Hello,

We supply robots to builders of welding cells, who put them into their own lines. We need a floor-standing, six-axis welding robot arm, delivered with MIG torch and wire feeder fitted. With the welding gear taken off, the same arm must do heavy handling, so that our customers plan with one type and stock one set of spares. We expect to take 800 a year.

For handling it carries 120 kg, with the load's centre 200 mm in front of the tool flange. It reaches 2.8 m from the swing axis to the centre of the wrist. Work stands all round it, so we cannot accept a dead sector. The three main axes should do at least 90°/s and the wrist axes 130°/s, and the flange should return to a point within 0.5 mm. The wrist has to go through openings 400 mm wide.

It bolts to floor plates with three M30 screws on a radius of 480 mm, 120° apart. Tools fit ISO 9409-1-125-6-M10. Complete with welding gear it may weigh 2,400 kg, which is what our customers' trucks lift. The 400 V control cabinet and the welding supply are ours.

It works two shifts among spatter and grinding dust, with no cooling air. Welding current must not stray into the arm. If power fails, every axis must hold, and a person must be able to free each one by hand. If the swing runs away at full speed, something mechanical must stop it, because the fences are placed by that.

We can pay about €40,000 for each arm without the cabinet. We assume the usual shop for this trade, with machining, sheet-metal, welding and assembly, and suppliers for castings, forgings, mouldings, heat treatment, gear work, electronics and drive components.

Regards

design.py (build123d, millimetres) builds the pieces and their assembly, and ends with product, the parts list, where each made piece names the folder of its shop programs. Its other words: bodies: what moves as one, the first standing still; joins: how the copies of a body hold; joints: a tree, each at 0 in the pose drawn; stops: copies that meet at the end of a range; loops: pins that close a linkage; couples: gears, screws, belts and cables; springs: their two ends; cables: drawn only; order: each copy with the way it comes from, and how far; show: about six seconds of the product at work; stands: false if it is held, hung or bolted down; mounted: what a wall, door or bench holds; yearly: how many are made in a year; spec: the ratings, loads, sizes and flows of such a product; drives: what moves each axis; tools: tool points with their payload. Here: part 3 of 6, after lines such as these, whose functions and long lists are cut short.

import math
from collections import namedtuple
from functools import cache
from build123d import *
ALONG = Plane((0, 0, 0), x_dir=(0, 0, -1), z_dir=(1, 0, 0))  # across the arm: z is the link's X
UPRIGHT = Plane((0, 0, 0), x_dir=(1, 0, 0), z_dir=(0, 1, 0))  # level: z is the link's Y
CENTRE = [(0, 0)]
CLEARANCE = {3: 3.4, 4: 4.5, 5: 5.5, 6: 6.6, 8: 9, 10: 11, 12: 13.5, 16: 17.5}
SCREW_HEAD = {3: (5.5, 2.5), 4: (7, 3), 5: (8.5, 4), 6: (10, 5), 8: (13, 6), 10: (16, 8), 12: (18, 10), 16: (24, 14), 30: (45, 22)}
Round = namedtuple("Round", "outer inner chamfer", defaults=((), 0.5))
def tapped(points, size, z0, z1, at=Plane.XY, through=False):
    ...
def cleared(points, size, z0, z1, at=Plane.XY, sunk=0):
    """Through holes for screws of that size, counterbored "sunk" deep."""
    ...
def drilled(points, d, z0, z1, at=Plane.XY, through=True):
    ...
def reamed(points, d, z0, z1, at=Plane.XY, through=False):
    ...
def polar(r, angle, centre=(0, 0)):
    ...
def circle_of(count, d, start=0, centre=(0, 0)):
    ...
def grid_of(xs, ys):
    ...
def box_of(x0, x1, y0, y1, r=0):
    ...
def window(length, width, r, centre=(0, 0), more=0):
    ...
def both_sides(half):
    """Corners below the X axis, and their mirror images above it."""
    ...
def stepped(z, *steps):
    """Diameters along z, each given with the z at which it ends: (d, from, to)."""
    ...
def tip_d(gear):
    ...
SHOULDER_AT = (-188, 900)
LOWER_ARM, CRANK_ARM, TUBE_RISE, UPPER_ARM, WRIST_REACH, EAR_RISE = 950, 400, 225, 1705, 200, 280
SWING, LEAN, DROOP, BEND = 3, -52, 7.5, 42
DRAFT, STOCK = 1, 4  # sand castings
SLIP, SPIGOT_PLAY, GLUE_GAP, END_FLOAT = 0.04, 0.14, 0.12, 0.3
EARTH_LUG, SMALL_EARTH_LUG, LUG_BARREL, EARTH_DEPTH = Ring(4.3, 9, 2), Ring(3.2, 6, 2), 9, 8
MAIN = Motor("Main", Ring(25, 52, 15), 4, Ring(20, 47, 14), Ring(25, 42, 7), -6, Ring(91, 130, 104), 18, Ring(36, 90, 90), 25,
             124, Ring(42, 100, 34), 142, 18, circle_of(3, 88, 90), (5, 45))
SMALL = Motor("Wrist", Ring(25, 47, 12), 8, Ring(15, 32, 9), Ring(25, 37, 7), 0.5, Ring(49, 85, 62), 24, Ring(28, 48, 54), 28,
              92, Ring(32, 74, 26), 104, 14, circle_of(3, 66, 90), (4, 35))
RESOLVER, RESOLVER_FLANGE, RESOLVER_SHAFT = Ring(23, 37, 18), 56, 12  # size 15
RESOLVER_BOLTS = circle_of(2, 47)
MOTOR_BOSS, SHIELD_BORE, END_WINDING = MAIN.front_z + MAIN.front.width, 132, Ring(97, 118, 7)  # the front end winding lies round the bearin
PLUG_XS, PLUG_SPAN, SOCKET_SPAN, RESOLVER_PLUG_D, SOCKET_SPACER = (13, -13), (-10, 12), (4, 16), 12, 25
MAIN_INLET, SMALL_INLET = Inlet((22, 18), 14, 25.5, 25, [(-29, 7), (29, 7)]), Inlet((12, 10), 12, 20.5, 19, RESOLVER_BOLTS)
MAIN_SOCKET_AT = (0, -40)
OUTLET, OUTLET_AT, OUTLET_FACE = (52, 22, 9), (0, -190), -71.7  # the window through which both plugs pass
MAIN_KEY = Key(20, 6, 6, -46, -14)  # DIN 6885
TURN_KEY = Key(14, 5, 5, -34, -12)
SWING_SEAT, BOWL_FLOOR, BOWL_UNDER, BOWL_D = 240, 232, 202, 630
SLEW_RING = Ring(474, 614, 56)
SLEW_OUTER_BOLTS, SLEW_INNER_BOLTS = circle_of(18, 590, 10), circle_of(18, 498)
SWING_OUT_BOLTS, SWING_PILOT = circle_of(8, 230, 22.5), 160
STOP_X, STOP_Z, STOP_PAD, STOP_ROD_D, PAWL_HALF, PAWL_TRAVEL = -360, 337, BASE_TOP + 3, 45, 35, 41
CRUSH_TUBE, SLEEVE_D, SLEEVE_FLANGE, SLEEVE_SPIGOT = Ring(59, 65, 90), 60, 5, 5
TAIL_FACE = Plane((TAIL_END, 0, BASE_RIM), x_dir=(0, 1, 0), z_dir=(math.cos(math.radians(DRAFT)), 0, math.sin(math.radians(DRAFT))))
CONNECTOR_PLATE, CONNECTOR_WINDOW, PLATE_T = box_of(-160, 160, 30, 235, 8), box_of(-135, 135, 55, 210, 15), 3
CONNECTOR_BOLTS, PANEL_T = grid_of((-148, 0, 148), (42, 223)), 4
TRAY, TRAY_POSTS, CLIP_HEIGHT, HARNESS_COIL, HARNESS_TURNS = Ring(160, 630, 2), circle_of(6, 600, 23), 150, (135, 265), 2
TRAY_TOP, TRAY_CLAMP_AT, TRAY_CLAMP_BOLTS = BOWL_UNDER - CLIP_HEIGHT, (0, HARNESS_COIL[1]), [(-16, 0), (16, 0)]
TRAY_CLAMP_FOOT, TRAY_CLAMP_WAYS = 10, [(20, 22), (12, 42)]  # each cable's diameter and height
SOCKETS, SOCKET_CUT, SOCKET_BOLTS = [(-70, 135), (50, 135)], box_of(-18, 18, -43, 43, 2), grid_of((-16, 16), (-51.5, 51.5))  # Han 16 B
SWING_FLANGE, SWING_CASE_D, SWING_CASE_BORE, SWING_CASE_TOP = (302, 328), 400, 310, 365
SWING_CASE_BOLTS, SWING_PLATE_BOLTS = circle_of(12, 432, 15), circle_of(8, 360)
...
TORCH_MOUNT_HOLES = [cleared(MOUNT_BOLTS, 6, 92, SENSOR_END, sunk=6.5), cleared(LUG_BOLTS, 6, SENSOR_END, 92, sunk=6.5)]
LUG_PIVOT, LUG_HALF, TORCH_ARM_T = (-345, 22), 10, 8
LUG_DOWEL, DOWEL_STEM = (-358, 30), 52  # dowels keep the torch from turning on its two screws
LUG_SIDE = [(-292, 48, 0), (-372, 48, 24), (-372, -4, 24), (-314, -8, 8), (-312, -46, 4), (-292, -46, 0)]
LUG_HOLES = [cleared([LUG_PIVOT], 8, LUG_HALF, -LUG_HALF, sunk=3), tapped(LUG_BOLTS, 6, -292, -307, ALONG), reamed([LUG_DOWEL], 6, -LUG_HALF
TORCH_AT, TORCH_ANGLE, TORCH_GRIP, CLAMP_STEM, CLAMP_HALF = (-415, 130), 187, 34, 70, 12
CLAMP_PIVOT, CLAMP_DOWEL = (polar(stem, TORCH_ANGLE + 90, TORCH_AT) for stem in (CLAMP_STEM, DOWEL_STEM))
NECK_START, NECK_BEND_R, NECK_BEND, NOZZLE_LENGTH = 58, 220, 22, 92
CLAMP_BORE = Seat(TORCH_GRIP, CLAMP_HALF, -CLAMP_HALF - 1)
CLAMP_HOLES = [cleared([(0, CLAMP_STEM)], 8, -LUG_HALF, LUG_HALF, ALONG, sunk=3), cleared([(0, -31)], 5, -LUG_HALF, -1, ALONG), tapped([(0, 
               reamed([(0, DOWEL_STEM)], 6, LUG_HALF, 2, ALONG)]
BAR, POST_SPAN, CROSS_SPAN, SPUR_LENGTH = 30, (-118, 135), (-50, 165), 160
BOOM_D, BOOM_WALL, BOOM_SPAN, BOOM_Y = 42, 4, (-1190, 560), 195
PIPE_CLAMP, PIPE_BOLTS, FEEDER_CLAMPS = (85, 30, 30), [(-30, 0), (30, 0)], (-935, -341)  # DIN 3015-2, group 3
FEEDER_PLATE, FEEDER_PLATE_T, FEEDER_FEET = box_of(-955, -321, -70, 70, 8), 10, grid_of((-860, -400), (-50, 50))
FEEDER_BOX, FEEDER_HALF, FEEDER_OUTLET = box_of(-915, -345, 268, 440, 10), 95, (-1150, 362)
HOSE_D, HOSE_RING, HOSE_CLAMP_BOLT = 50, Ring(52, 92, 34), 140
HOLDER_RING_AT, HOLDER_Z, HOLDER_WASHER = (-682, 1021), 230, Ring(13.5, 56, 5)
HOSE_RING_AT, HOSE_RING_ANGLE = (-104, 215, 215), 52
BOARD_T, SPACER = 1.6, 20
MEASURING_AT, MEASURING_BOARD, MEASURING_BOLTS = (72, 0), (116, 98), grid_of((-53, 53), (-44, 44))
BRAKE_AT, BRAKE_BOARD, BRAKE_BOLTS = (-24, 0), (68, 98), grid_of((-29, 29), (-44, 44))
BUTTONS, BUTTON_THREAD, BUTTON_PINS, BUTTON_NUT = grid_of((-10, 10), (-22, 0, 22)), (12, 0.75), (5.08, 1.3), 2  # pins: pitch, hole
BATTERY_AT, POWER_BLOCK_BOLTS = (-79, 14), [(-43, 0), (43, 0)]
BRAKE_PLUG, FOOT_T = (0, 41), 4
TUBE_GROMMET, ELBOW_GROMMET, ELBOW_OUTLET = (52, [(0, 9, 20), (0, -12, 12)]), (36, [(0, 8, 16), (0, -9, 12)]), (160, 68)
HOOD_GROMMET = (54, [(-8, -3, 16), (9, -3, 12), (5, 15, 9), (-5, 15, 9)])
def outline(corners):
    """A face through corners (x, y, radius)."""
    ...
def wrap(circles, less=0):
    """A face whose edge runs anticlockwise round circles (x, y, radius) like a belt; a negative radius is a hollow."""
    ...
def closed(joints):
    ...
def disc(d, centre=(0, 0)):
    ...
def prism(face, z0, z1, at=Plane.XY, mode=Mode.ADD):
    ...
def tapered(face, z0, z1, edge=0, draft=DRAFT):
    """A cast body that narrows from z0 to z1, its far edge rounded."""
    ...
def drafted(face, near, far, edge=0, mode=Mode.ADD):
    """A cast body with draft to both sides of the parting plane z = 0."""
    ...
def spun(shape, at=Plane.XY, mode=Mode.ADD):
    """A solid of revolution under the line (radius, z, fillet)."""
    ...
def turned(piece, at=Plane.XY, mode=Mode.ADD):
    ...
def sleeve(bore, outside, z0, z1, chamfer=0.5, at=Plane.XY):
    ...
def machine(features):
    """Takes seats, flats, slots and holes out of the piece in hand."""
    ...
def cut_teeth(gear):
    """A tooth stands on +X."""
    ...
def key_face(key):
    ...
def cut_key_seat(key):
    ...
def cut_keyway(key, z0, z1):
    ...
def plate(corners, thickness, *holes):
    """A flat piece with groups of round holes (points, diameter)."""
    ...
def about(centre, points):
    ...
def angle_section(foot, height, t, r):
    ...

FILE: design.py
def panel_threads():
    return [tapped(about(MEASURING_AT, MEASURING_BOLTS) + about(BRAKE_AT, BRAKE_BOLTS), 3, PANEL_T, 0, through=True),
            tapped([PANEL_EARTH, *about(BATTERY_AT, [bolt[::-1] for bolt in BLOCK_BOLTS])], 4, PANEL_T, 0, through=True)]


def make_panel():
    with BuildPart() as part:
        plate(PANEL, PANEL_T, (PANEL_BOLTS, CLEARANCE[6]), (about(BRAKE_AT, BUTTONS), BUTTON_THREAD[0] + 0.2))
        prism(outline(window(*OUTLET, PANEL_OUTLET)), 0, PANEL_T, mode=Mode.SUBTRACT)
        machine(panel_threads())
    return part.part


def block_bracket_threads():
    return [tapped(about((0, -BLOCK_RISE), POWER_BLOCK_BOLTS), 4, 2 * PANEL_T, PANEL_T, UPRIGHT, through=True)]


def make_block_bracket():
    with BuildPart() as part:
        prism(angle_section(BLOCK_BRACKET_FOOT, BLOCK_BRACKET_HEIGHT, PANEL_T, PANEL_T), -BLOCK_BRACKET_WIDTH / 2, BLOCK_BRACKET_WIDTH / 2, Plane.YZ)
        machine([cleared(BLOCK_BRACKET_BOLTS, 6, PANEL_T, 0), *block_bracket_threads()])
    return part.part


def make_panel_gasket():
    with BuildPart() as part:
        plate(PANEL, GASKET_T, (PANEL_BOLTS, CLEARANCE[6]))
        prism(outline(PANEL_WINDOW), 0, GASKET_T, mode=Mode.SUBTRACT)
    return part.part


def make_measuring_board():
    with BuildPart() as part:
        plate(box_of(*[s * side / 2 for side in MEASURING_BOARD for s in (-1, 1)]), BOARD_T, (MEASURING_BOLTS, 3.2))
    return part.part


def make_brake_board():
    with BuildPart() as part:
        plate(box_of(*[s * side / 2 for side in BRAKE_BOARD for s in (-1, 1)]), BOARD_T, (BRAKE_BOLTS, 3.2))
    return part.part


# ================================================================ lower arm, crank, counterweight, rod
@cache
def lower_arm_pattern():
    with BuildPart() as part:
        drafted(wrap(ARM_SIDE), ARM_HALF, -ARM_HALF, 11)
        drafted(outline(HUB_LUGS), ARM_HALF - 4, 4 - ARM_HALF, 2)
        add(tapered(disc(256), ARM_HALF - 1, HUB_FACE + STOCK, draft=10))
        for s in (1, -1):
            add(tapered(disc(44, ARM_EYE), s * (ARM_HALF - 1), s * (ARM_HALF + 6), draft=10))
        for pad in BUFFERS:
            prism(disc(30, pad), BUFFER_FACE - 20, BUFFER_FACE, ALONG)
    return part.part


@cache
def lower_arm_core():
    with BuildPart() as part:
        drafted(outline(ARM_ROOM), ARM_HALF - ARM_WALL, ARM_WALL - ARM_HALF, 8)
        prism(disc(44, ARM_EYE), -ARM_HALF, ARM_HALF, mode=Mode.SUBTRACT)
        for fork in (LOWER_FORK, UPPER_FORK):
            drafted(outline(fork), FORK_HALF, -FORK_HALF, 5)
        prism(outline(box_of(-100, -40, -50, 50, 25)), 170, 230, UPRIGHT)  # ways for the harness
        prism(outline(box_of(-35, 35, 660, 750, 30)), -110, -40, ALONG)
        add(tapered(disc(240), -60, -150))
        prism(disc(INNER_ELBOW_SEAL.outside - 2 * STOCK, (0, LOWER_ARM)), -150, 150)
        for s in (1, -1):
            add(tapered(disc(ELBOW_BEARING.outside - 2 * STOCK, (0, LOWER_ARM)), s * (ELBOW_SHOULDER + STOCK), s * 150))
    return part.part


def make_lower_arm():
    with BuildPart() as part:
        add(lower_arm_pattern())
        add(lower_arm_core(), mode=Mode.SUBTRACT)
        machine(ARM_CUTS + ARM_HOLES)
    return part.part


def make_crank_coupling():
    with BuildPart() as part:
        turned(COUPLING)
        machine(COUPLING_HOLES)
    return part.part


@cache
def crank_pattern():
    with BuildPart() as part:
        drafted(outline(CRANK_SIDE), LEVER_HALF, -LEVER_HALF, 2)
        drafted(disc(204), LEVER_HALF + 1, -LEVER_HALF - STOCK, 2)
        drafted(JOINT * outline(CRANK_HEAD), JOINT_HALF, -JOINT_HALF, 2)
    return part.part


@cache
def crank_core():
    with BuildPart() as part:
        drafted(outline(CRANK_SLOT), SLOT_HALF, -SLOT_HALF, 3)
        drafted(disc(104), 100, -100)
    return part.part


def make_crank():
    with BuildPart() as part:
        add(crank_pattern())
        add(crank_core(), mode=Mode.SUBTRACT)
        machine([*CRANK_CUTS, CRANK_TOOLING])
    return part.part

@cache
def counterweight_pattern():
    sections = [Pos(0, 0, z) * outline([(x, y, 18) for x, y in corners]) for z, corners in WEIGHT_SECTIONS.items()]
    with BuildPart() as part:
        loft(sections, ruled=True)
        fillet(part.faces().sort_by(Axis.Z)[-1].edges(), 10)
        mirror(about=Plane.XY)
        drafted(JOINT * outline(WEIGHT_NECK), JOINT_HALF, -JOINT_HALF, 2)
    return part.part


@cache
def counterweight_core():
    with BuildPart() as part:
        drafted(outline(WEIGHT_SLOT), SLOT_HALF + 5, -SLOT_HALF - 5, 6)
        prism(outline(WEIGHT_POCKET), -86, 60, WEIGHT_TOP)
        drafted(disc(64, WEIGHT_CORE), WEIGHT_HALF - 85, 85 - WEIGHT_HALF, 20)  # blind pockets keep the section castable
    return part.part


def make_counterweight():
    with BuildPart() as part:
        add(counterweight_pattern())
        add(counterweight_core(), mode=Mode.SUBTRACT)
        machine([*WEIGHT_CUTS, drilled(LIFTING_HOLES, 20, 20, -280, WEIGHT_TOP)])
    return part.part


@cache
def parallel_rod_pattern():
    side = ROD_DEPTH / 2 + 150
    with BuildPart() as part:
        for y in (0, LOWER_ARM):  # pads for the vises
            drafted(outline(box_of(-ROD_EYE_R - 0.5, ROD_EYE_R + 0.5, y - 12, y + 12, 1)), ROD_HALF - 5, 5 - ROD_HALF)
        drafted(wrap([(0, 0, ROD_EYE_R), (side, 110, -150), (side, LOWER_ARM - 110, -150), (0, LOWER_ARM, ROD_EYE_R), (-side, LOWER_ARM - 110, -150), (-side, 110, -150)]),
                ROD_HALF, -ROD_HALF, 4)
        for s in (1, -1):
            add(tapered(wrap([(0, 110, 18), (0, LOWER_ARM - 110, 18)]), s * (ROD_HALF + 1), s * (ROD_HALF - 10), 4, 15), mode=Mode.SUBTRACT)
            for y in (0, LOWER_ARM):
                add(tapered(disc(ROD_BEARING.outside - 6, (0, y)), s * (ROD_HALF + 1), 0, draft=2), mode=Mode.SUBTRACT)
    return part.part


def make_parallel_rod():
    with BuildPart() as part:
        add(parallel_rod_pattern())
        machine(ROD_CUTS)
    return part.part


def make_rod_pin():
    with BuildPart() as part:
        turned(ROD_PIN)
        machine(ROD_PIN_HOLES)
    return part.part


def make_rod_sleeve():
    with BuildPart() as part:
        turned(ROD_SLEEVE)
    return part.part


# ================================================================ balancers
def make_elbow_shaft():
    with BuildPart() as part:
        turned(ELBOW_SHAFT)
        machine(ELBOW_SHAFT_FLATS + PIVOT_HOLES)
    return part.part


def make_seal_sleeve():
    with BuildPart() as part:
        turned(SEAL_SLEEVE)
    return part.part


def make_balancer_pin():
    with BuildPart() as part:
        turned(BALANCER_PIN)
        machine([*PIVOT_HOLES, PULLER_HOLE])
    return part.part


def make_pivot_cap():
    with BuildPart() as part:
        turned(PIVOT_CAP)
    return part.part


def balancer_eye_pattern():
    with BuildPart() as part:
        drafted(wrap([(0, 0, EYE_R - 1), (-EYE_FOOT / 2 + 4, 2 - EYE_R, 4), (EYE_FOOT / 2 - 4, 2 - EYE_R, 4)]), EYE_T / 2, -EYE_T / 2, 2)
        for s in (1, -1):
            add(tapered(disc(50), s * EYE_T / 2, 0, draft=2), mode=Mode.SUBTRACT)
    return part.part


def make_balancer_eye():
    with BuildPart() as part:
        add(balancer_eye_pattern())
        machine(EYE_CUTS)
    return part.part


def make_balancer_head():
    with BuildPart() as part:
        turned(BALANCER_HEAD)
        machine(BALANCER_HEAD_HOLES)
    return part.part


def make_balancer_tube():
    with BuildPart() as part:
        sleeve(0, BALANCER_D, *BALANCER_SPAN)
        prism(disc(BALANCER_D - 2 * BALANCER_WALL), *BALANCER_SPAN, mode=Mode.SUBTRACT)
        prism(disc(WALL_THREAD), WALL_SEAT - 6, BALANCER_SPAN[1], mode=Mode.SUBTRACT)
    return part.part


def make_balancer_end_wall():
    with BuildPart() as part:
        turned(END_WALL)
        machine(END_WALL_HOLES)
    return part.part


def make_guide_ring():
    with BuildPart() as part:
        turned(GUIDE_RING)
    return part.part


def make_guide_tube():
    with BuildPart() as part:
        turned(GUIDE_TUBE)
    return part.part


def make_guide_bush():
    with BuildPart() as part:
        turned(GUIDE_BUSH)
    return part.part


def make_piston():
    with BuildPart() as part:
        turned(PISTON)
    return part.part


def make_piston_rod():
    with BuildPart() as part:
        turned(PISTON_ROD)
    return part.part


def make_rod_plug():
    with BuildPart() as part:
        turned(ROD_PLUG)
    return part.part


def make_spring_guide():
    with BuildPart() as part:
        turned(GUIDE_SLEEVE)
    return part.part


def make_outer_spring():
    outside, wire, *_ = OUTER_SPRING
    with BuildPart() as part:
        sleeve(outside - 2 * wire, outside, 0, OUTER_FITTED, chamfer=0)
    return part.part


def make_inner_spring():
    outside, wire, *_ = INNER_SPRING
    with BuildPart() as part:
        sleeve(outside - 2 * wire, outside, 0, INNER_FITTED, chamfer=0)
    return part.part


# ================================================================ elbow housing and axis 4
def rounded_prism(face, z0, z1, edge):
    """A straight body whose edge at z0 is rounded."""
    solid = Solid.extrude(face.translate((0, 0, z0)), (0, 0, z1 - z0))
    return solid.fillet(edge, solid.faces().sort_by(Axis.Z)[0 if z1 > z0 else -1].edges())


@cache
def elbow_housing_pattern():
    with BuildPart() as part:
        spun([(BARREL_R, BARREL_FRONT - STOCK, 0), (BARREL_R, CASE_FRONT + 5, 0)], BARREL)
        add(BARREL * rounded_prism(wrap(ROLL_CASE), CASE_FRONT, CASE_RIM + STOCK, 5))
        prism(Pos(*ROLL_MOTOR_AT) * outline(box_of(-77, 77, -77, 77, 16)), ROLL_MOTOR_FACE - STOCK, CASE_FRONT + 5, BARREL)
        drafted(wrap(ELBOW_BEAM), LEVER_HALF, -LEVER_HALF, 5)
        add(tapered(outline(box_of(-98, 196, 73, 120, 10)), 0, 129, 5))  # stiffening rib
        add(tapered(outline(box_of(-96, CASE_FRONT + 12, TUBE_RISE - 62, TUBE_RISE + 62, 10)), 0, 128, 6))
        for x, y in BRACKET_BOLTS:
            add(tapered(disc(BRACKET_PAD[0], (x, TUBE_RISE + y)), BRACKET_PAD[1], BRACKET_FACE + STOCK))
        add(tapered(outline(BARREL_PAD), 80, BARREL_PAD_FACE, 1))
        add(tapered(outline(FAR_PAD), -285, FAR_PAD_FACE, 2))
        add(tapered(disc(30, LEVER_PLUG), 1 - LEVER_HALF, LEVER_PLUG_FACE, 2, 5))
        for s in (1, -1):
            add(tapered(wrap(LEVER_RIB), s * (LEVER_HALF - 1), s * (LEVER_HALF + 4), 2, 10))
        add(tapered(disc(32, BARREL_PLUG), 20, BARREL_PLUG_FACE, 2))
        add(tapered(outline(CASE_PAD), 140, 165, 2, 3))
    return part.part


@cache
def elbow_housing_core():
    with BuildPart() as part:
        drafted(outline([(-135, -90, 10), (490, -90, 10), (490, 63, 10), (215, 63, 10), (190, 99, 10), (-135, 99, 10)]), SLOT_HALF, -SLOT_HALF, 3)
        prism(disc(100), -LEVER_HALF, LEVER_HALF, mode=Mode.SUBTRACT)
        prism(disc(19), -LEVER_HALF - 1, LEVER_HALF + 1)
        spun([(96, BARREL_FRONT - 40, 0), (96, -84, 0), (88, -84, 0), (88, -58, 0), (103, -45, 8), (103, 200, 12), (78, 200, 0), (76, 236, 0), (76, CASE_FLOOR + 5, 0)], BARREL)
        add(BARREL * rounded_prism(wrap(ROLL_CASE, CASE_WALL), CASE_FLOOR, CASE_RIM + 30, 4))
        prism(disc(102, ROLL_MOTOR_AT), ROLL_MOTOR_FACE - 20, CASE_FLOOR + 5, BARREL)
        prism(disc(ELBOW_GROMMET[0], ELBOW_OUTLET), -LEVER_HALF - 1, 0)  # the harness leaves here
    return part.part


def make_elbow_housing():
    with BuildPart() as part:
        add(elbow_housing_pattern())
        add(elbow_housing_core(), mode=Mode.SUBTRACT)
        machine([*ELBOW_CUTS, ROLL_DOWEL_HOLES, ROLL_MOTOR_LEAD_IN, ELBOW_TOOLING])
    return part.part


def roll_cover_pattern():
    with BuildPart() as part:
        add(tapered(wrap(ROLL_CASE), CASE_RIM - 3, COVER_BACK, 7, 1.5))
        spun([(55, CASE_RIM - 4, 0), (57, COVER_BACK + 1, 0)], mode=Mode.SUBTRACT)
    return part.part


def make_roll_cover():
    with BuildPart() as part:
        add(roll_cover_pattern())
        machine(ROLL_COVER_CUTS + ROLL_COVER_THREADS)
    return part.part


def cable_hood_pattern():
    with BuildPart() as part:
        drafted(outline([(x - 20 * (r < 5), y, max(r, 10)) for x, y, r in HOOD_SIDE]), HOOD_HALF, -HOOD_HALF, 6)
        split(bisect_by=Plane.YZ.offset(COVER_BACK - 3))
        add(tapered(wrap(HOOD_RIB), HOOD_HALF - 1, HOOD_HALF + 2, 1, 10))
        add(tapered(wrap(HOOD_PORT_PAD), 1 - HOOD_HALF, HOOD_PORT_SEAT.z0, 1, 10))
    return part.part


def cable_hood_core():
    with BuildPart() as part:
        drafted(outline(HOOD_ROOM), HOOD_HALF - HOOD_WALL, HOOD_WALL - HOOD_HALF, 2)
        for bolt in HOOD_BOLTS:
            prism(disc(25, bolt), COVER_BACK - 40, HOOD_BACK, ALONG, Mode.SUBTRACT)
        prism(disc(HOOD_GROMMET[0], HOOD_INLET), -HOOD_HALF - 1, -50)
    return part.part


def make_cable_hood():
    with BuildPart() as part:
        add(cable_hood_pattern())
        add(cable_hood_core(), mode=Mode.SUBTRACT)
        machine([*HOOD_CUTS, HOOD_PORT_SEAT, *HOOD_THREADS])
    return part.part


def make_spindle():
    with BuildPart() as part:
        turned(SPINDLE)
        cut_key_seat(SPINDLE_KEY)
        machine(SPINDLE_HOLES)
    return part.part


def make_spindle_ring():
    with BuildPart() as part:
        turned(SPINDLE_RING)
        machine(SPINDLE_RING_HOLES)
    return part.part


def keyed_wheel(blank, gear, key):
    turned(blank)
    cut_teeth(gear)
    cut_keyway(key, *blank.inner[0][1:])


def keyed_pinion(blank, gear, key):
    turned(blank)
    cut_teeth(gear)
    cut_key_seat(key)


def make_roll_wheel():
    with BuildPart() as part:
        keyed_wheel(ROLL_WHEEL, ROLL_GEAR, SPINDLE_KEY)
    return part.part


def make_roll_step_wheel():
    with BuildPart() as part:
        keyed_wheel(ROLL_STEP_WHEEL, ROLL_STEP_GEAR, ROLL_KEY)
    return part.part


def make_roll_pinion():
    with BuildPart() as part:
        keyed_pinion(ROLL_PINION, ROLL_PINION_GEAR, ROLL_KEY)
    return part.part


# ================================================================ arm tube and extender
@cache
def arm_tube_pattern():
    with BuildPart() as part:
        spun(TUBE_SHAPE, ALONG)
        prism(outline(ARM_FLANGE), TUBE_FRONT - STOCK, TUBE_FRONT + ARM_FLANGE_T, ALONG)
        add(tapered(outline(box_of(TUBE_FRONT - STOCK + 1, DUCT_ENDS[0] + 1, -DUCT_HALF - 1, DUCT_HALF + 1, 2)), 60, DUCT_TOP))
        add(tapered(outline(TUBE_PAD), -60, TUBE_PAD_FACE, 2, 5))
        for x, top in TUBE_BOSSES:
            drafted(outline(box_of(x - 14, x + 14, top - 18, top, 4)), 28, -28, 2)
    return part.part


@cache
def arm_tube_core():
    with BuildPart() as part:
        spun(TUBE_ROOM, ALONG)
        prism(outline(box_of(TUBE_FRONT - 30, DUCT_WINDOW[1], -DUCT_ROOM, DUCT_ROOM, 15)), DUCT_FLOOR, DUCT_TOP + 1)
        prism(outline(box_of(*DUCT_WINDOW, -DUCT_ROOM, DUCT_ROOM, 15)), 60, DUCT_TOP)
    return part.part


def make_arm_tube():
    with BuildPart() as part:
        add(arm_tube_pattern())
        add(arm_tube_core(), mode=Mode.SUBTRACT)
        turned(Round(stepped(TUBE_FRONT, (280, TUBE_END)), stepped(TUBE_FRONT, (FLANGE_PILOT, TUBE_FRONT + 6), (100, TUBE_REAR), (TUBE_PILOT, TUBE_END))), ALONG, Mode.INTERSECT)
        machine(TUBE_HOLES)
    return part.part


@cache
def extender_pattern():
    with BuildPart() as part:
        flare = [(EXTENDER_BLEND[0], ARM_FLANGE_T), (EXTENDER_R, EXTENDER_BLEND[1])]
        spun([(r, EXTENDER_FRONT + x, 0) for r, x in flare] + [(r, TUBE_FRONT - x, 0) for r, x in reversed(flare)], ALONG)
        prism(outline(ARM_FLANGE), TUBE_FRONT - ARM_FLANGE_T - 3, TUBE_FRONT + 5 + STOCK, ALONG)
        prism(outline(ARM_FLANGE), EXTENDER_FRONT - STOCK, EXTENDER_FRONT + ARM_FLANGE_T + 3, ALONG)
        add(tapered(outline(box_of(EXTENDER_FRONT - 3, TUBE_FRONT + 3, -DUCT_HALF - 1, DUCT_HALF + 1, 2)), 60, DUCT_TOP))
        add(tapered(outline(box_of(EXTENDER_FRONT + 10, TUBE_FRONT - 10, -30, 30, 2)), -60, -DUCT_FLOOR))
    return part.part


@cache
def extender_core():
    with BuildPart() as part:
        spun([(64, TUBE_FRONT + 50, 0), (64, TUBE_FRONT - 20, 0), (73, TUBE_FRONT - 45, 0), (73, EXTENDER_FRONT - 50, 0)], ALONG)
        prism(outline(box_of(EXTENDER_FRONT - 30, TUBE_FRONT + 30, -DUCT_ROOM, DUCT_ROOM)), DUCT_FLOOR, DUCT_TOP + 1)
    return part.part


def make_extender():
    with BuildPart() as part:
        add(extender_pattern())
        add(extender_core(), mode=Mode.SUBTRACT)
        turned(Round(stepped(EXTENDER_FRONT, (280, TUBE_FRONT), (FLANGE_PILOT - SPIGOT_PLAY, TUBE_FRONT + 5))), ALONG, Mode.INTERSECT)
        machine(EXTENDER_CUTS + EXTENDER_DOWEL_CUTS + EXTENDER_HOLES)
    return part.part


def make_long_duct_cover():
    with BuildPart() as part:
        plate(box_of(DUCT_ENDS[1] + 1, DUCT_ENDS[0], -DUCT_HALF, DUCT_HALF, 3), PLATE_T, (TUBE_DUCT_BOLTS, CLEARANCE[5]), (ROLL_PLATE_BOLTS, CLEARANCE[4]))
        machine(DUCT_THREADS[:1])
    return part.part


def make_short_duct_cover():
    with BuildPart() as part:
        plate(box_of(DUCT_ENDS[2], DUCT_ENDS[1], -DUCT_HALF, DUCT_HALF, 3), PLATE_T, (EXTENDER_DUCT_BOLTS, CLEARANCE[5]))
        machine(DUCT_THREADS[1:])
    return part.part


# ================================================================ wrist
@cache
def wrist_fork_pattern():
    ramp = [(RAMP[0] + 1, SIDE_FACE + STOCK, 0), (RAMP[1] - 1, DUCT_TOP + STOCK, 0), (500, DUCT_TOP + STOCK, 0), (500, 170, 0), (RAMP[0] + 1, 170, 0)]
    with BuildPart() as part:
        drafted(wrap(FORK_SIDE), SIDE_FACE + STOCK, -96, 4)
        prism(outline(ramp), -120, 120, Plane.XZ, Mode.SUBTRACT)
        prism(outline([(RAMP[0] + 1, 100, 0), (RAMP[1] - 1, 100, 0), (RAMP[1] - 2, MOTOR_COVER_RIB + 1, 0), (RAMP[0] + 2, 150, 0)]), -DUCT_HALF, DUCT_HALF, Plane.XZ)
        add(rounded_prism(wrap(BEND_CASE), -GAP_HALF - 2, BEND_RIM - STOCK, 4))
        prism(outline(box_of(-99, 99, -99, 99, 46)), WRIST_LENGTH - 37, WRIST_LENGTH + STOCK, ALONG)
        prism(outline(box_of(360, WRIST_LENGTH + STOCK, -DUCT_HALF, DUCT_HALF)), 60, DUCT_TOP + STOCK)
    return part.part


@cache
def wrist_fork_core():
    with BuildPart() as part:
        drafted(outline(box_of(-130, 156, -130, 130, 10)), GAP_HALF, -GAP_HALF, 5)
        drafted(outline(box_of(176, 368, -79, 79, 20)), 86, -68, 8)
        prism(outline(box_of(200, 335, -60, 60, 25)), 60, DUCT_TOP + STOCK + 1)
        prism(disc(124), 350, WRIST_LENGTH + 30, ALONG)
        prism(outline(box_of(320, WRIST_LENGTH + 30, -DUCT_ROOM, DUCT_ROOM)), DUCT_FLOOR - 3, DUCT_TOP + STOCK + 1)
        prism(outline(box_of(-126, -96, -22, 22, 8)), 55, 215, ALONG)  # tunnel for the leads of motor 6
        add(rounded_prism(disc(144), COIL_FLOOR, SIDE_FACE + STOCK + 1, 4))
        prism(disc(78), 70, 110)
        for size, shaft_at in BEND_JOURNALS:
            prism(disc(size.outside - 2 * STOCK, shaft_at), BEND_FLOOR - 1, BEND_SHOULDERS[0] + size.width - STOCK)
        add(rounded_prism(wrap(BEND_CASE, BEND_WALL), BEND_FLOOR, BEND_RIM - STOCK - 1, 3))
        prism(disc(FORK_SHOULDER), -120, -70)
        prism(disc(86, BEND_MOTOR_AT), -120, -60)
    return part.part


def make_wrist_fork():
    with BuildPart() as part:
        add(wrist_fork_pattern())
        add(wrist_fork_core(), mode=Mode.SUBTRACT)
        machine([*FORK_CUTS, *FORK_DRAINS, BEND_DOWEL_HOLES])
    return part.part


def bend_cover_pattern():
    with BuildPart() as part:
        add(tapered(wrap(BEND_CASE, -1), BEND_RIM + 3, BEND_BACK, 7, 1.5))
        add(tapered(disc(124), BEND_BACK - 1, BEND_BACK + 2, draft=30), mode=Mode.SUBTRACT)
    return part.part


def make_bend_cover():
    with BuildPart() as part:
        add(bend_cover_pattern())
        machine(BEND_COVER_CUTS)
    return part.part


def side_cover_pattern():
    with BuildPart() as part:
        spun([(SIDE_COVER_R, SIDE_FACE - 3, 0), (SIDE_COVER_R - 1, SIDE_COVER_TOP - 6, 4), (75, SIDE_COVER_TOP - 4, 3), (72, SIDE_COVER_TOP + 6, 3)])
        add(tapered(outline(box_of(40, RAMP[0] - 1, -DUCT_HALF, DUCT_HALF, 4)), SIDE_FACE - 3, 150, 2, 1.5))
        add(tapered(disc(140), SIDE_FACE - 4, SIDE_COVER_TOP - 1, 6, 5), mode=Mode.SUBTRACT)
    return part.part


def make_side_cover():
    with BuildPart() as part:
        add(side_cover_pattern())
        machine(SIDE_COVER_CUTS)
    return part.part


def motor_cover_pattern():
    with BuildPart() as part:
        add(tapered(outline(box_of(RAMP[1] + 1, 342, -DUCT_HALF, DUCT_HALF, 3)), DUCT_TOP, MOTOR_COVER_RIB, 2, 1.5))
        add(tapered(outline(both_sides(MOTOR_COVER)), DUCT_TOP - 3, MOTOR_COVER_TOP, 2, 1.5))
    return part.part


def make_motor_cover():
    with BuildPart() as part:
        add(motor_cover_pattern())
        machine(MOTOR_COVER_CUTS + MOTOR_COVER_THREADS)
    return part.part


def make_first_wheel():
    with BuildPart() as part:
        keyed_wheel(FIRST_WHEEL, FIRST_GEAR, FIRST_KEY)
    return part.part


def make_second_pinion():
    with BuildPart() as part:
        keyed_pinion(SECOND_PINION, SECOND_PINION_GEAR, FIRST_KEY)
    return part.part

def make_second_wheel():
    with BuildPart() as part:
        keyed_wheel(SECOND_WHEEL, SECOND_GEAR, SECOND_KEY)
    return part.part


def make_last_pinion():
    with BuildPart() as part:
        keyed_pinion(LAST_PINION, LAST_PINION_GEAR, SECOND_KEY)
    return part.part


def make_bend_wheel():
    with BuildPart() as part:
        turned(BEND_WHEEL)
        cut_teeth(BEND_GEAR)
        machine(BEND_WHEEL_HOLES)
    return part.part


def make_bearing_keeper():
    with BuildPart() as part:
        turned(KEEPER)
        machine(KEEPER_HOLES)
    return part.part


def make_tilt_spacer():
    with BuildPart() as part:
        turned(TILT_SPACER)
    return part.part


def make_trunnion():
    with BuildPart() as part:
        turned(TRUNNION)
        machine(TRUNNION_HOLES)
    return part.part


@cache
def tilt_body_pattern():
    with BuildPart() as part:
        spun(TILT_SHAPE, ALONG)
        prism(outline(box_of(-200, 200, -200, 200)), 1 - TILT_HALF, TILT_HALF - 1, mode=Mode.INTERSECT)
        for d, face in ((104, TILT_HALF), (124, -TILT_HALF)):
            add(tapered(disc(d), 0, face, 2))
    return part.part


@cache
def tilt_body_core():
    with BuildPart() as part:
        spun([(61, TILT_FRONT - 40, 0), (61, -114, 0), (54, -114, 0), (54, -88, 0), (43, -88, 0), (43, -60, 0), (50, -60, 3), (50, TILT_REAR + 40, 0)], ALONG)
        prism(outline([(-12, 30, 0), (50, 30, 0), (50, 57, 0), (14, 72, 0), (-12, 72, 0)]), -9, 9, Plane.XZ)  # way for the leads
        prism(outline(box_of(8, TILT_REAR + 40, -18, 18, 6)), 30, 57)
        prism(disc(26), 40, TILT_HALF + 1)
    return part.part


def make_tilt_body():
    with BuildPart() as part:
        add(tilt_body_pattern())
        add(tilt_body_core(), mode=Mode.SUBTRACT)
        turned(TILT_TURNED, ALONG, Mode.INTERSECT)
        machine(TILT_CUTS)
    return part.part


def make_tilt_cap():
    with BuildPart() as part:
        turned(TILT_CAP)
        machine(TILT_CAP_HOLES)
    return part.part


def make_tool_flange():
    with BuildPart() as part:
        turned(TOOL_FLANGE)
        machine([*TOOL_FLANGE_HOLES, TOOL_FLANGE_SLOT])
    return part.part


# ================================================================ welding equipment
def make_insulating_disc():
    with BuildPart() as part:
        turned(INSULATOR)
        machine(INSULATOR_HOLES)
    return part.part


def make_torch_mount():
    with BuildPart() as part:
        turned(TORCH_MOUNT)
        machine(TORCH_MOUNT_HOLES)
    return part.part


def make_torch_lug():
    with BuildPart() as part:
        prism(outline(LUG_SIDE), -LUG_HALF, LUG_HALF)
        machine(LUG_HOLES)
    return part.part


def torch_arm_holes():
    return [tapped([LUG_PIVOT, CLAMP_PIVOT], 8, TORCH_ARM_T, 0, through=True), reamed([LUG_DOWEL, CLAMP_DOWEL], 6, TORCH_ARM_T, 0, through=True)]


def make_torch_arm():
    with BuildPart() as part:
        prism(wrap([(*LUG_PIVOT, 15), (*CLAMP_DOWEL, 11), (*CLAMP_PIVOT, 15)]), 0, TORCH_ARM_T)
        machine(torch_arm_holes())
    return part.part


def torch_clamp_face():
    ring = TORCH_GRIP / 2 + 6
    side = [(LUG_HALF, -38, 2), (LUG_HALF, -22, 3.5), (ring, -13, 8), (ring, 13, 8), (LUG_HALF, 24, 6), (LUG_HALF, CLAMP_STEM + 13, 3)]
    return outline(side + [(-x, y, r) for x, y, r in reversed(side)])


def make_torch_clamp():
    with BuildPart() as part:
        prism(torch_clamp_face(), -CLAMP_HALF, CLAMP_HALF)
        machine([CLAMP_BORE, *CLAMP_HOLES])
        prism(outline(box_of(-1, 1, -40, 0)), -CLAMP_HALF, CLAMP_HALF, mode=Mode.SUBTRACT)
    return part.part


def make_bracket_post():
    with BuildPart() as part:
        prism(outline(box_of(-BAR / 2, BAR / 2, *POST_SPAN)), 0, BAR)
        machine([cleared([(0, y) for _, y in BRACKET_BOLTS[:2]], 10, BAR, 0)])
    return part.part


def cross_bar_threads():
    return [tapped([(0, -z) for z in (*[x for x, _ in PIPE_BOLTS], HOSE_CLAMP_BOLT - 30)], 10, BAR, 0, UPRIGHT, through=True)]


def make_cross_bar():
    with BuildPart() as part:
        prism(outline(box_of(-BAR / 2, BAR / 2, 0, BAR)), *CROSS_SPAN)
        machine(cross_bar_threads())
    return part.part


def make_side_rail():
    with BuildPart() as part:
        prism(outline(box_of(BRACKET_X[0] + BAR / 2, BRACKET_X[1] - BAR / 2, 0, BAR)), 0, BAR - 10)
    return part.part


def make_bracket_spur():
    with BuildPart() as part:
        prism(outline(box_of(-SPUR_LENGTH, 0, 0, BAR - 10)), 0, BAR - 10)
    return part.part


def make_boom():
    with BuildPart() as part:
        sleeve(BOOM_D - 2 * BOOM_WALL, BOOM_D, *BOOM_SPAN, chamfer=0)
    return part.part


def feeder_plate_threads():
    return [tapped(grid_of(FEEDER_CLAMPS, [x for x, _ in PIPE_BOLTS]), 10, FEEDER_PLATE_T, 0, through=True)]


def make_feeder_plate():
    with BuildPart() as part:
        plate(FEEDER_PLATE, FEEDER_PLATE_T, (FEEDER_FEET, CLEARANCE[8]))
        machine(feeder_plate_threads())
    return part.part


# ================================================================ bought parts
def make_screw(size, length):
    head, key = SCREW_HEAD[size]
    with BuildPart() as part:
        spun([(size / 2 - 0.5, -length, 0), (size / 2, 0.5 - length, 0), (size / 2, 0, 0), (head / 2, 0, 0), (head / 2, 0.9 * size, 0), (head / 2 - 0.09 * size, size, 0)])
        prism(outline([(*p, 0) for p in circle_of(6, key / math.cos(math.pi / 6))]), 0.45 * size, size, mode=Mode.SUBTRACT)
    return part.part


def make_grease_plug():
    with BuildPart() as part:
        spun([(2, -8, 0), (3, -7, 0), (3, 0, 0)])
        prism(outline([(*p, 0) for p in circle_of(6, 3.5)]), -3.5, 0, mode=Mode.SUBTRACT)
    return part.part


def make_dowel(d, length):
    with BuildPart() as part:
        sleeve(0, d, 0, length, chamfer=d / 10)
    return part.part


def make_key(key):
    with BuildPart() as part:
        prism(key_face(key._replace(z0=0, z1=key.z1 - key.z0)), 0, key.height, UPRIGHT)
    return part.part


def ring_d(size, share):
    return size.bore + share * (size.outside - size.bore)


def make_inner_ring(size):
    rib = size.width / 5
    with BuildPart() as part:
        turned(Round(stepped(0, (ring_d(size, 0.4), rib), (ring_d(size, 0.3), size.width - rib), (ring_d(size, 0.4), size.width)), stepped(0, (size.bore, size.width)), 0.3))
    return part.part


def make_outer_ring(size):
    """The outer ring with the rolling elements, which stand back from both faces."""
    lip, rib = ring_d(size, 0.7), size.width / 5 + 0.05
    with BuildPart() as part:
        turned(Round(stepped(0, (size.outside, size.width)), stepped(0, (lip, rib), (ring_d(size, 0.3) + 0.06, size.width - rib), (lip, size.width)), 0.3))
    return part.part


def elbow_race(z):
    small, large = ELBOW_RACE
    return (small + (large - small) * z / ELBOW_CUP) / 2


def make_elbow_cone():
    """The cone with its rollers."""
    front, back = ELBOW_BEARING.width - ELBOW_CONE, ELBOW_BEARING.width
    with BuildPart() as part:
        spun([(elbow_race(z) - 0.02, z, 0) for z in (front, ELBOW_CUP)] + [(ring_d(ELBOW_BEARING, 0.45) / 2, z, 0) for z in (ELBOW_CUP + 2, back)])
        turned(Round(stepped(front, (ELBOW_BEARING.outside, back)), stepped(front, (ELBOW_BEARING.bore, back))), mode=Mode.INTERSECT)
    return part.part


def make_elbow_cup():
    with BuildPart() as part:
        sleeve(0, ELBOW_BEARING.outside, 0, ELBOW_CUP)
        spun([(elbow_race(z), z, 0) for z in (0, ELBOW_CUP)], mode=Mode.SUBTRACT)
    return part.part


def make_lip_seal(size):
    with BuildPart() as part:
        turned(Round(stepped(0, (size.outside + 0.2, size.width)), stepped(0, (size.bore, 2), (size.bore + 4, size.width))))
    return part.part


def make_lock_nut(size):
    with BuildPart() as part:
        sleeve(size.bore, size.outside, 0, size.width, chamfer=1)
        with PolarLocations(size.outside / 2, 4):
            Box(6, 8, 2 * size.width + 2, mode=Mode.SUBTRACT)
    return part.part


def make_o_ring(bore, cord):
    with BuildPart() as part:
        Torus((bore + cord) / 2, cord / 2)
    return part.part


def make_grommet():
    ways = grid_of(PLUG_XS, [0])
    with BuildPart() as part:
        prism(outline(window(*OUTLET, more=0.3)), -9, 0)
        prism(outline(window(*OUTLET, more=2)), 0, 3)
        for way in ways:
            prism(disc(14, way), 3, 12)
        machine([drilled(ways, 9, 12, -9)])
    return part.part


def make_earth_lug(size):
    """The lug with its toothed washer; the barrel is bent up."""
    barrel = (size.outside, 0)
    with BuildPart() as part:
        prism(wrap([(0, 0, size.outside / 2), (*barrel, size.bore / 2 + 0.2)]), 0, size.width)
        prism(disc(size.bore, barrel), size.width, LUG_BARREL)
        machine([drilled(CENTRE, size.bore, size.width, 0)])
    return part.part


def make_split_grommet(hole, cables, depth):
    with BuildPart() as part:
        turned(Round(stepped(-depth, (hole + 0.8, 0), (hole + 8, 4)), chamfer=1))
        machine([drilled([(x, y)], d, 4, -depth) for x, y, d in cables])
    return part.part


def make_clip_post():
    with BuildPart() as part:
        prism(outline([(*p, 0) for p in circle_of(6, 15)]), 0, CLIP_HEIGHT)
        prism(disc(6), -10, 0)
        machine([tapped(CENTRE, 6, CLIP_HEIGHT, CLIP_HEIGHT - 12)])
    return part.part


def make_cable_clip():
    with BuildPart() as part:
        plate(box_of(-7.5, 7.5, CLIP_EYE[0], 8), 2, (CENTRE, CLEARANCE[6]))
        sleeve(12, 17, -7.5, 7.5, at=Plane.YZ.shift_origin((0, *CLIP_EYE)))
    return part.part


def make_harness_clamp():
    with BuildPart() as part:
        prism(outline(box_of(-23, 23, -14, 14, 3)), 0, TRAY_CLAMP_FOOT)
        prism(outline(box_of(-9, 9, -14, 14)), TRAY_CLAMP_FOOT, 56)
        machine([tapped(TRAY_CLAMP_BOLTS, 6, 0, TRAY_CLAMP_FOOT, through=True), *[drilled([(-z, 0)], d, 9, -9, ALONG) for d, z in TRAY_CLAMP_WAYS]])
    return part.part


def make_boom_cap():
    with BuildPart() as part:
        turned(Round(stepped(-14, (BOOM_D - 2 * BOOM_WALL + 0.4, 0), (BOOM_D, 4)), chamfer=1))
    return part.part


def make_blanking_plug():
    with BuildPart() as part:
        turned(Round(stepped(-14, (EYE_D + 0.4, 0), (42, 1.5)), chamfer=0.5))
    return part.part


def make_oil_plug():
    with BuildPart() as part:
        turned(Round(stepped(-12, (12, 0), (17, 3))))
        prism(outline([(*p, 0) for p in circle_of(6, 7)]), -3, 3, mode=Mode.SUBTRACT)
    return part.part


def make_buffer(height):
    with BuildPart() as part:
        spun([(4, -10, 0), (4, 0, 0), (15, 0, 0), (14, 6, 0), (8, height, 4)])
    return part.part


def make_stop_sleeve():
    with BuildPart() as part:
        turned(Round(stepped(-SLEEVE_SPIGOT, (SLEEVE_D + 0.6, 0), (CRUSH_TUBE.outside + 3, SLEEVE_FLANGE)), stepped(-SLEEVE_SPIGOT, (STOP_ROD_D - 1.1, SLEEVE_FLANGE))))
    return part.part


def make_main_stator():
    """The laminations between two potted end windings."""
    size, ends = MAIN.stator, END_WINDING
    steps = [(ends, ends.width), (size._replace(outside=size.outside - GLUE_GAP), size.width - ends.width), (ends, size.width)]
    with BuildPart() as part:
        turned(Round(stepped(0, *[(ring.outside, z) for ring, z in steps]), stepped(0, *[(ring.bore, z) for ring, z in steps]), 1))
    return part.part


def make_wrist_stator():
    size = SMALL.stator
    with BuildPart() as part:
        turned(Round(stepped(0, (size.outside - GLUE_GAP, size.width - 9), (size.outside - 8, size.width)),
                     stepped(0, (size.bore + 6, 4), (size.bore, size.width - 4), (size.bore + 6, size.width)), 1))
    return part.part


def make_rotor(motor):
    with BuildPart() as part:
        sleeve(motor.rotor.bore, motor.rotor.outside, 0, motor.rotor.width)
    return part.part


def brake_threads(motor):
    return RESOLVER_BOLTS + (about(MAIN_SOCKET_AT, MAIN_INLET.bolts) if motor is MAIN else [])


def make_brake(motor):
    size = motor.brake
    with BuildPart() as part:
        sleeve(size.bore, size.outside, 0, size.width)
        machine([cleared(motor.brake_bolts, motor.brake_screw[0], size.width, 0), tapped(brake_threads(motor), 3, size.width, size.width - 7)])
    return part.part


def make_brake_hub(motor):
    with BuildPart() as part:
        sleeve(motor.hub_bore, motor.brake.bore - 1, 1, motor.brake.width - 6)
    return part.part


def make_resolver():
    with BuildPart() as part:
        turned(Round(stepped(0, (RESOLVER_FLANGE, 3), (RESOLVER.outside, RESOLVER.width)), stepped(0, (RESOLVER.bore, RESOLVER.width))))
        machine([cleared(RESOLVER_BOLTS, 3, 3, 0)])
    return part.part


def make_resolver_rotor():
    with BuildPart() as part:
        sleeve(RESOLVER_SHAFT, RESOLVER.bore - 1, 0, RESOLVER.width)
    return part.part


def power_plug_face(inlet, x, grip):
    """Keyed by two cut corners; the large plug has all four cut, and a slot for a rib that also keeps the round plug out."""
    a, b = (side / 2 + grip for side in inlet.plug)
    slot = [(a, b - 2), (a - 2, b), (1 - grip, b), (1 - grip, grip - 1), (grip - 1, grip - 1), (grip - 1, b), (2 - a, b), (-a, b - 2)]
    corners = [(-a, 2 - b), (2 - a, -b), (a - 2, -b), (a, 2 - b), *(slot if inlet is MAIN_INLET else [(a, b), (-a, b)])]
    return Pos(x, -inlet.rise) * outline([(*corner, 0) for corner in corners])


def resolver_plug_face(inlet, x, grip):
    """Keyed by a flat."""
    r = RESOLVER_PLUG_D / 2 + grip
    return Pos(x, -inlet.rise) * closed([[Vector(polar(r, angle)) for angle in (-60, 90, 240)]])


def make_motor_socket(inlet):
    x, y = max(inlet.bolts)
    with BuildPart() as part:
        plate(box_of(-x - 4, x + 4, y - 4, 10.5, 3), FOOT_T, (inlet.bolts, CLEARANCE[3]))
        prism(outline(box_of(-inlet.half, inlet.half, *SOCKET_SPAN)), FOOT_T - 0.5, inlet.top)
        for face, x in zip((power_plug_face, resolver_plug_face), PLUG_XS):
            prism(face(inlet, x, 0), SOCKET_SPAN[0], PLUG_SPAN[1], UPRIGHT, Mode.SUBTRACT)
    return part.part


def make_motor_plug(inlet):
    with BuildPart() as part:
        prism(power_plug_face(inlet, 0, 0.02), *PLUG_SPAN, UPRIGHT)
    return part.part


def make_resolver_plug():
    with BuildPart() as part:
        prism(resolver_plug_face(SMALL_INLET, 0, 0.02), *PLUG_SPAN, UPRIGHT)
    return part.part


def raceway(d, rollers_d, z0, z1, play=0):
    """Two steps of a bought unit's bore or outside: up to its main bearing, and along the rollers, which hold it axially."""
    return [(d, z0 - play), (rollers_d, z1 + play)]


def make_main_reducer_case():
    with BuildPart() as part:
        turned(Round(stepped(8, (REDUCER_D - 0.06, REDUCER_FLANGE[0]), (370, REDUCER_FLANGE[1]), (REDUCER_D - 0.06, REDUCER_LENGTH)), stepped(8, *raceway(REDUCER_BORE, 280, 30, 90, 0.05), (REDUCER_BORE, REDUCER_LENGTH)), 1))
        machine([cleared(REDUCER_BOLTS, 12, *REDUCER_FLANGE), tapped(PLATE_BOLTS, 10, REDUCER_LENGTH, REDUCER_LENGTH - 20)])
    return part.part


def make_main_reducer_carrier():
    with BuildPart() as part:
        turned(Round(stepped(-5, (OUTPUT_PILOT - SLIP, 0), (232, 7), *raceway(REDUCER_BORE - 0.2, 279.8, 30, 90), (REDUCER_BORE - 0.2, 134)), stepped(110, (tip_d(INPUT_GEAR) + 1, 134)), 1))
        machine([cleared(OUTPUT_BOLTS, 16, 134, 0, sunk=15)])
    return part.part


def make_input_gear():
    with BuildPart() as part:
        turned(Round(stepped(INPUT_GEAR.z0, (tip_d(INPUT_GEAR), INPUT_GEAR.z1), (34, -10)), stepped(INPUT_GEAR.z0, (MAIN_KEY.shaft, -10))))
        cut_teeth(INPUT_GEAR)
        cut_keyway(MAIN_KEY, INPUT_GEAR.z0, -10)
    return part.part


def make_swing_reducer_case():
    """This reducer has no main bearing: the slewing ring alone locates the frame, and the carrier floats in the case."""
    low = SWING_SEAT + 10
    with BuildPart() as part:
        turned(Round(stepped(low, (380, SWING_FLANGE[0]), (456, SWING_FLANGE[1]), (SWING_CASE_D - 0.06, SWING_CASE_TOP)),
                     stepped(low, (SWING_CASE_BORE, SWING_CASE_TOP)), 1))
        machine([cleared(SWING_CASE_BOLTS, 12, *SWING_FLANGE), tapped(SWING_PLATE_BOLTS, 10, SWING_CASE_TOP, SWING_CASE_TOP - 20)])
    return part.part


def make_swing_reducer_carrier():
    with BuildPart() as part:
        turned(Round(stepped(SWING_SEAT - 5, (SWING_PILOT - SLIP, SWING_SEAT), (SWING_CASE_BORE - 1, 358)),
                     stepped(SWING_SEAT - 5, (66, 299.9), (96.1, 312.1), (84.1, 358)), 1))
        machine([tapped(SWING_OUT_BOLTS, 16, SWING_SEAT, SWING_SEAT + 30)])
    return part.part


def make_centre_gear():
    with BuildPart() as part:
        turned(Round(stepped(300, (96, 312), (84, CENTRE_GEAR.z0), (tip_d(CENTRE_GEAR), CENTRE_GEAR.z1)), stepped(300, (66, CENTRE_GEAR.z1))))
        cut_teeth(CENTRE_GEAR)
    return part.part


def make_slewing_outer_ring():
    with BuildPart() as part:
        turned(Round(stepped(0, (SLEW_RING.outside - 0.08, SLEW_RING.width)), stepped(0, *raceway(544.2, 562.1, 17, 41, 0.05), (544.2, SLEW_RING.width)), 1))
        machine([cleared(SLEW_OUTER_BOLTS, 12, SLEW_RING.width, 0)])
    return part.part


def make_slewing_inner_ring():
    with BuildPart() as part:
        turned(Round(stepped(2, *raceway(544, 562, 17, 41), (544, SLEW_RING.width + 2)), stepped(2, (SLEW_RING.bore, SLEW_RING.width + 2)), 1))
        machine([cleared(SLEW_INNER_BOLTS, 12, 2, SLEW_RING.width + 2, sunk=13)])
    return part.part


def make_turn_reducer_case():
    with BuildPart() as part:
        turned(Round(stepped(-38, (130 - SLIP, 0), (159, 24)), stepped(-38, *raceway(112, 120, -24, 10, 0.05), (112, 24))))
        machine([cleared(TURN_BOLTS, 6, 24, 0, sunk=6.5)])
    return part.part


def make_turn_reducer_carrier():
    with BuildPart() as part:
        turned(Round(stepped(-36, *raceway(111.8, 119.8, -24, 10), (111.8, 26), (32 - SLIP, 31))))
        machine([drilled(CENTRE, 25, -36, -16, through=False), tapped(CARRIER_BOLTS, 10, 26, 6), reamed(CARRIER_DOWEL, 6, 26, 18)])
    return part.part


def make_turn_input_gear():
    with BuildPart() as part:
        sleeve(TURN_KEY.shaft, 24, -40, -6)
        cut_keyway(TURN_KEY, -40, -6)
    return part.part


def plug_insert(grip):
    x, y = 17 + grip, 42 + grip
    return outline([(-x, -y, 0), (x, -y, 0), (x, y - 6, 0), (x - 6, y, 0), (-x, y, 0)])


def make_socket():
    with BuildPart() as part:
        plate(box_of(-22, 22, -57, 57, 3), 4, (SOCKET_BOLTS, CLEARANCE[4]))
        prism(outline(box_of(-21, 21, -46, 46, 4)), 4, 28)
        prism(outline(box_of(-17, 17, -42, 42, 2)), -16, 0)
        prism(plug_insert(0), 12, 28, mode=Mode.SUBTRACT)
    return part.part


def make_plug():
    with BuildPart() as part:
        add(tapered(outline(box_of(-22, 22, -47, 47, 9)), 28, 100, 5, 2))
        prism(plug_insert(0.05), 13, 28)
        prism(disc(30, (0, -70)), -70, -40, UPRIGHT)
    return part.part


def make_connector_block(bolts):
    half = bolts[1][0]
    with BuildPart() as part:
        plate(box_of(-half - 6, half + 6, -15, 15, 4), FOOT_T, (bolts, CLEARANCE[4]))
        prism(outline(box_of(5 - half, half - 5, -15, 15, 2)), FOOT_T, BLOCK_HEIGHT)
    return part.part


def make_battery():
    with BuildPart() as part:
        plate(box_of(-36, 36, -15, 15, 2), FOOT_T, (BLOCK_BOLTS, CLEARANCE[4]))
        prism(outline(box_of(-44, -2, -15, 15, 7)), -25.5, 25.5, ALONG)
    return part.part


def make_spacer(length, stud):
    with BuildPart() as part:
        prism(outline([(*p, 0) for p in circle_of(6, 6.4)]), 0, length)
        prism(disc(3), -stud, 0)
        machine([tapped(CENTRE, 3, length, length - 6)])
    return part.part


def make_brake_button():
    """Its sealed head lies on the panel's outside, and its pins reach the board."""
    with BuildPart() as part:
        turned(Round(stepped(-PANEL_T - 3, (9, -PANEL_T - 2), (15, -PANEL_T), (BUTTON_THREAD[0], 8), (10.5, SPACER))))
    return part.part


def make_button_nut():
    with BuildPart() as part:
        plate([(*p, 0) for p in circle_of(6, 16)], BUTTON_NUT, (CENTRE, BUTTON_THREAD[0]))
    return part.part


def make_sensor_flange():
    with BuildPart() as part:
        sleeve(0, 102, 18, SENSOR_FLANGE, chamfer=1)
        machine([cleared(SENSOR_BOLTS, 6, SENSOR_FLANGE, 18, sunk=6)])
    return part.part


def make_collision_sensor():
    with BuildPart() as part:
        turned(Round(stepped(SENSOR_FLANGE, (74, 58), (66, 64), (74, SENSOR_END)), chamfer=1))
        machine([tapped(MOUNT_BOLTS, 6, SENSOR_END, SENSOR_END - 11)])
    return part.part


def make_torch_body():
    with BuildPart() as part:
        turned(Round(stepped(-130, (38, -30), (TORCH_GRIP, 18), (26, NECK_START)), chamfer=2), ALONG)
        drafted(outline([(-118, -34, 8), (-38, -24, 8), (-38, 26, 8), (-118, 36, 8)]), 23, -23, 5)
    return part.part


def make_torch_nut():
    with BuildPart() as part:
        sleeve(26, 42, 18, 50, 3, ALONG)
    return part.part


def neck_end():
    return Pos(NECK_START, NECK_BEND_R) * Rot(0, 0, NECK_BEND) * Pos(0, -NECK_BEND_R)


def make_torch_neck():
    with BuildPart() as part:
        revolve(ALONG.offset(NECK_START) * (disc(18) - disc(6)), Axis((NECK_START, NECK_BEND_R, 0), (0, 0, 1)), NECK_BEND)
    return part.part


def make_gas_nozzle():
    with BuildPart() as part:
        spun([(11.5, 0, 0), (11.5, NOZZLE_LENGTH - 26, 0), (8, NOZZLE_LENGTH, 0)], ALONG)
        prism(disc(13) - disc(6), 20, NOZZLE_LENGTH, ALONG, Mode.SUBTRACT)
    return part.part


def make_pipe_clamp():
    width, height, thick = PIPE_CLAMP
    with BuildPart() as part:
        prism(outline(box_of(-width / 2, width / 2, -thick / 2, thick / 2, 3)), 0.5, height)
        prism(disc(BOOM_D), -thick, thick, UPRIGHT, Mode.SUBTRACT)
        machine([cleared(PIPE_BOLTS, 10, height, 0)])
    return part.part


def make_wire_feeder():
    foot = BOOM_Y + PIPE_CLAMP[1] + FEEDER_PLATE_T
    with BuildPart() as part:
        drafted(outline(FEEDER_BOX), FEEDER_HALF, -FEEDER_HALF, 6)
        for point in FEEDER_FEET:
            prism(disc(30, point), foot, FEEDER_BOX[0][1] + 5, UPRIGHT)
        turned(Round(stepped(FEEDER_OUTLET[0], (40, -1040), (56, -950), (70, -910)), chamfer=2), Plane(Pos(0, FEEDER_OUTLET[1]) * ALONG.location))
        machine([tapped(FEEDER_FEET, 8, foot, foot + 16, UPRIGHT)])
    return part.part


def make_hose_clamp():
    foot = POST_SPAN[1] + BAR
    with BuildPart() as part:
        prism(outline(box_of(BRACKET_X[0] - 15, BRACKET_X[0] + 15, foot, foot + 8)), HOSE_CLAMP_BOLT - 45, HOSE_RING_AT[2] + 15)
        prism(disc(26, (BRACKET_X[0] - 2, -HOSE_RING_AT[2])), foot + 4, foot + 26, UPRIGHT)
        sleeve(HOSE_RING.bore, HOSE_RING.outside, -HOSE_RING.width / 2, HOSE_RING.width / 2, 4, Plane(HOSE_RING_AT, z_dir=(*polar(1, HOSE_RING_ANGLE), 0)))
        machine([cleared([(BRACKET_X[0], 30 - HOSE_CLAMP_BOLT)], 10, foot + 8, foot, UPRIGHT)])
    return part.part


def holder_line():
    """The hose holder's arm: its plane, with z from the root toward the ring, and its length."""
    root, ring = Vector(LIFT_EYE[0], LIFT_EYE[1] - 14, HOLDER_Z), Vector(HOLDER_RING_AT[0], HOLDER_RING_AT[1], HOLDER_Z)
    return Plane(root, z_dir=ring - root), (ring - root).length


def make_holder_foot():
    with BuildPart() as part:
        turned(Round(stepped(CHEEK_IN + 4, (EYE_D - 2, LIFT_FACE), (82, LIFT_FACE + 28)), chamfer=2), Plane((*LIFT_EYE, 0)))
        sleeve(0, 54, -40, -16, 3, holder_line()[0])
        machine([tapped([LIFT_EYE], 12, CHEEK_IN + 4, CHEEK_IN + 26)])
    return part.part


def make_holder_spring():
    coils = [(r, z + dz, 0) for z in range(-16, 152, 8) for r, dz in ((18, 0), (21.5, 2.5), (21.5, 5.5))]
    with BuildPart() as part:
        spun([*coils, (18, 152, 0)], holder_line()[0])
    return part.part


def make_holder_ring():
    at, length = holder_line()
    with BuildPart() as part:
        turned(Round(stepped(152, (48, 172), (36, 182), (50, 222), (30, length - 38)), chamfer=2), at)
        sleeve(HOSE_RING.bore + 8, HOSE_RING.outside + 4, HOLDER_Z - HOSE_RING.width / 2, HOLDER_Z + HOSE_RING.width / 2, 5, Plane((*HOLDER_RING_AT, 0)))
    return part.part


def make_washer(size):
    with BuildPart() as part:
        sleeve(size.bore, size.outside, 0, size.width)
    return part.part


# ================================================================ where the links stand
WORLD = Location()
BASE = Rot(0, 0, -SWING)
FRAME = Rot(90, 0, 0)
SHOULDER = FRAME * Pos(*SHOULDER_AT)
LOWER = SHOULDER * Rot(0, 0, LEAN)
CRANK = SHOULDER * Rot(0, 0, DROOP)
ROD = CRANK * Pos(CRANK_ARM, 0) * Rot(0, 0, LEAN - DROOP)
ELBOW = LOWER * Pos(0, LOWER_ARM) * Rot(0, 0, DROOP - LEAN)
ARM = ELBOW * Pos(0, TUBE_RISE)
ROLL = ARM * ALONG.location
WRIST = ARM * Pos(-UPPER_ARM, 0)
TILT = WRIST * Rot(0, 0, BEND)
FLIP = Rot(0, 180, 0)
TOOL = TILT * ALONG.location * Pos(0, 0, -WRIST_REACH) * FLIP
TORCH = TILT * Pos(*TORCH_AT) * Rot(0, 0, TORCH_ANGLE)
TAIL = BASE * TAIL_FACE.location
PANEL_PLACE = FRAME * Pos(*PANEL_AT, -CHEEK_OUT - GASKET_FITTED)

BLOCK_BRACKET = FRAME * Plane((*BLOCK_BRACKET_AT, BAY_WALL), x_dir=(0, -1, 0), z_dir=(0, 0, -1)).location
FRAME_BLOCK = BLOCK_BRACKET * UPRIGHT.location * Pos(0, -BLOCK_RISE, 2 * PANEL_T)
SIDES = {"near": Location(), "far": FLIP}
MOTOR_FACE = HUB_FACE + REDUCER_LENGTH + PLATE_THICK - MOTOR_RECESS
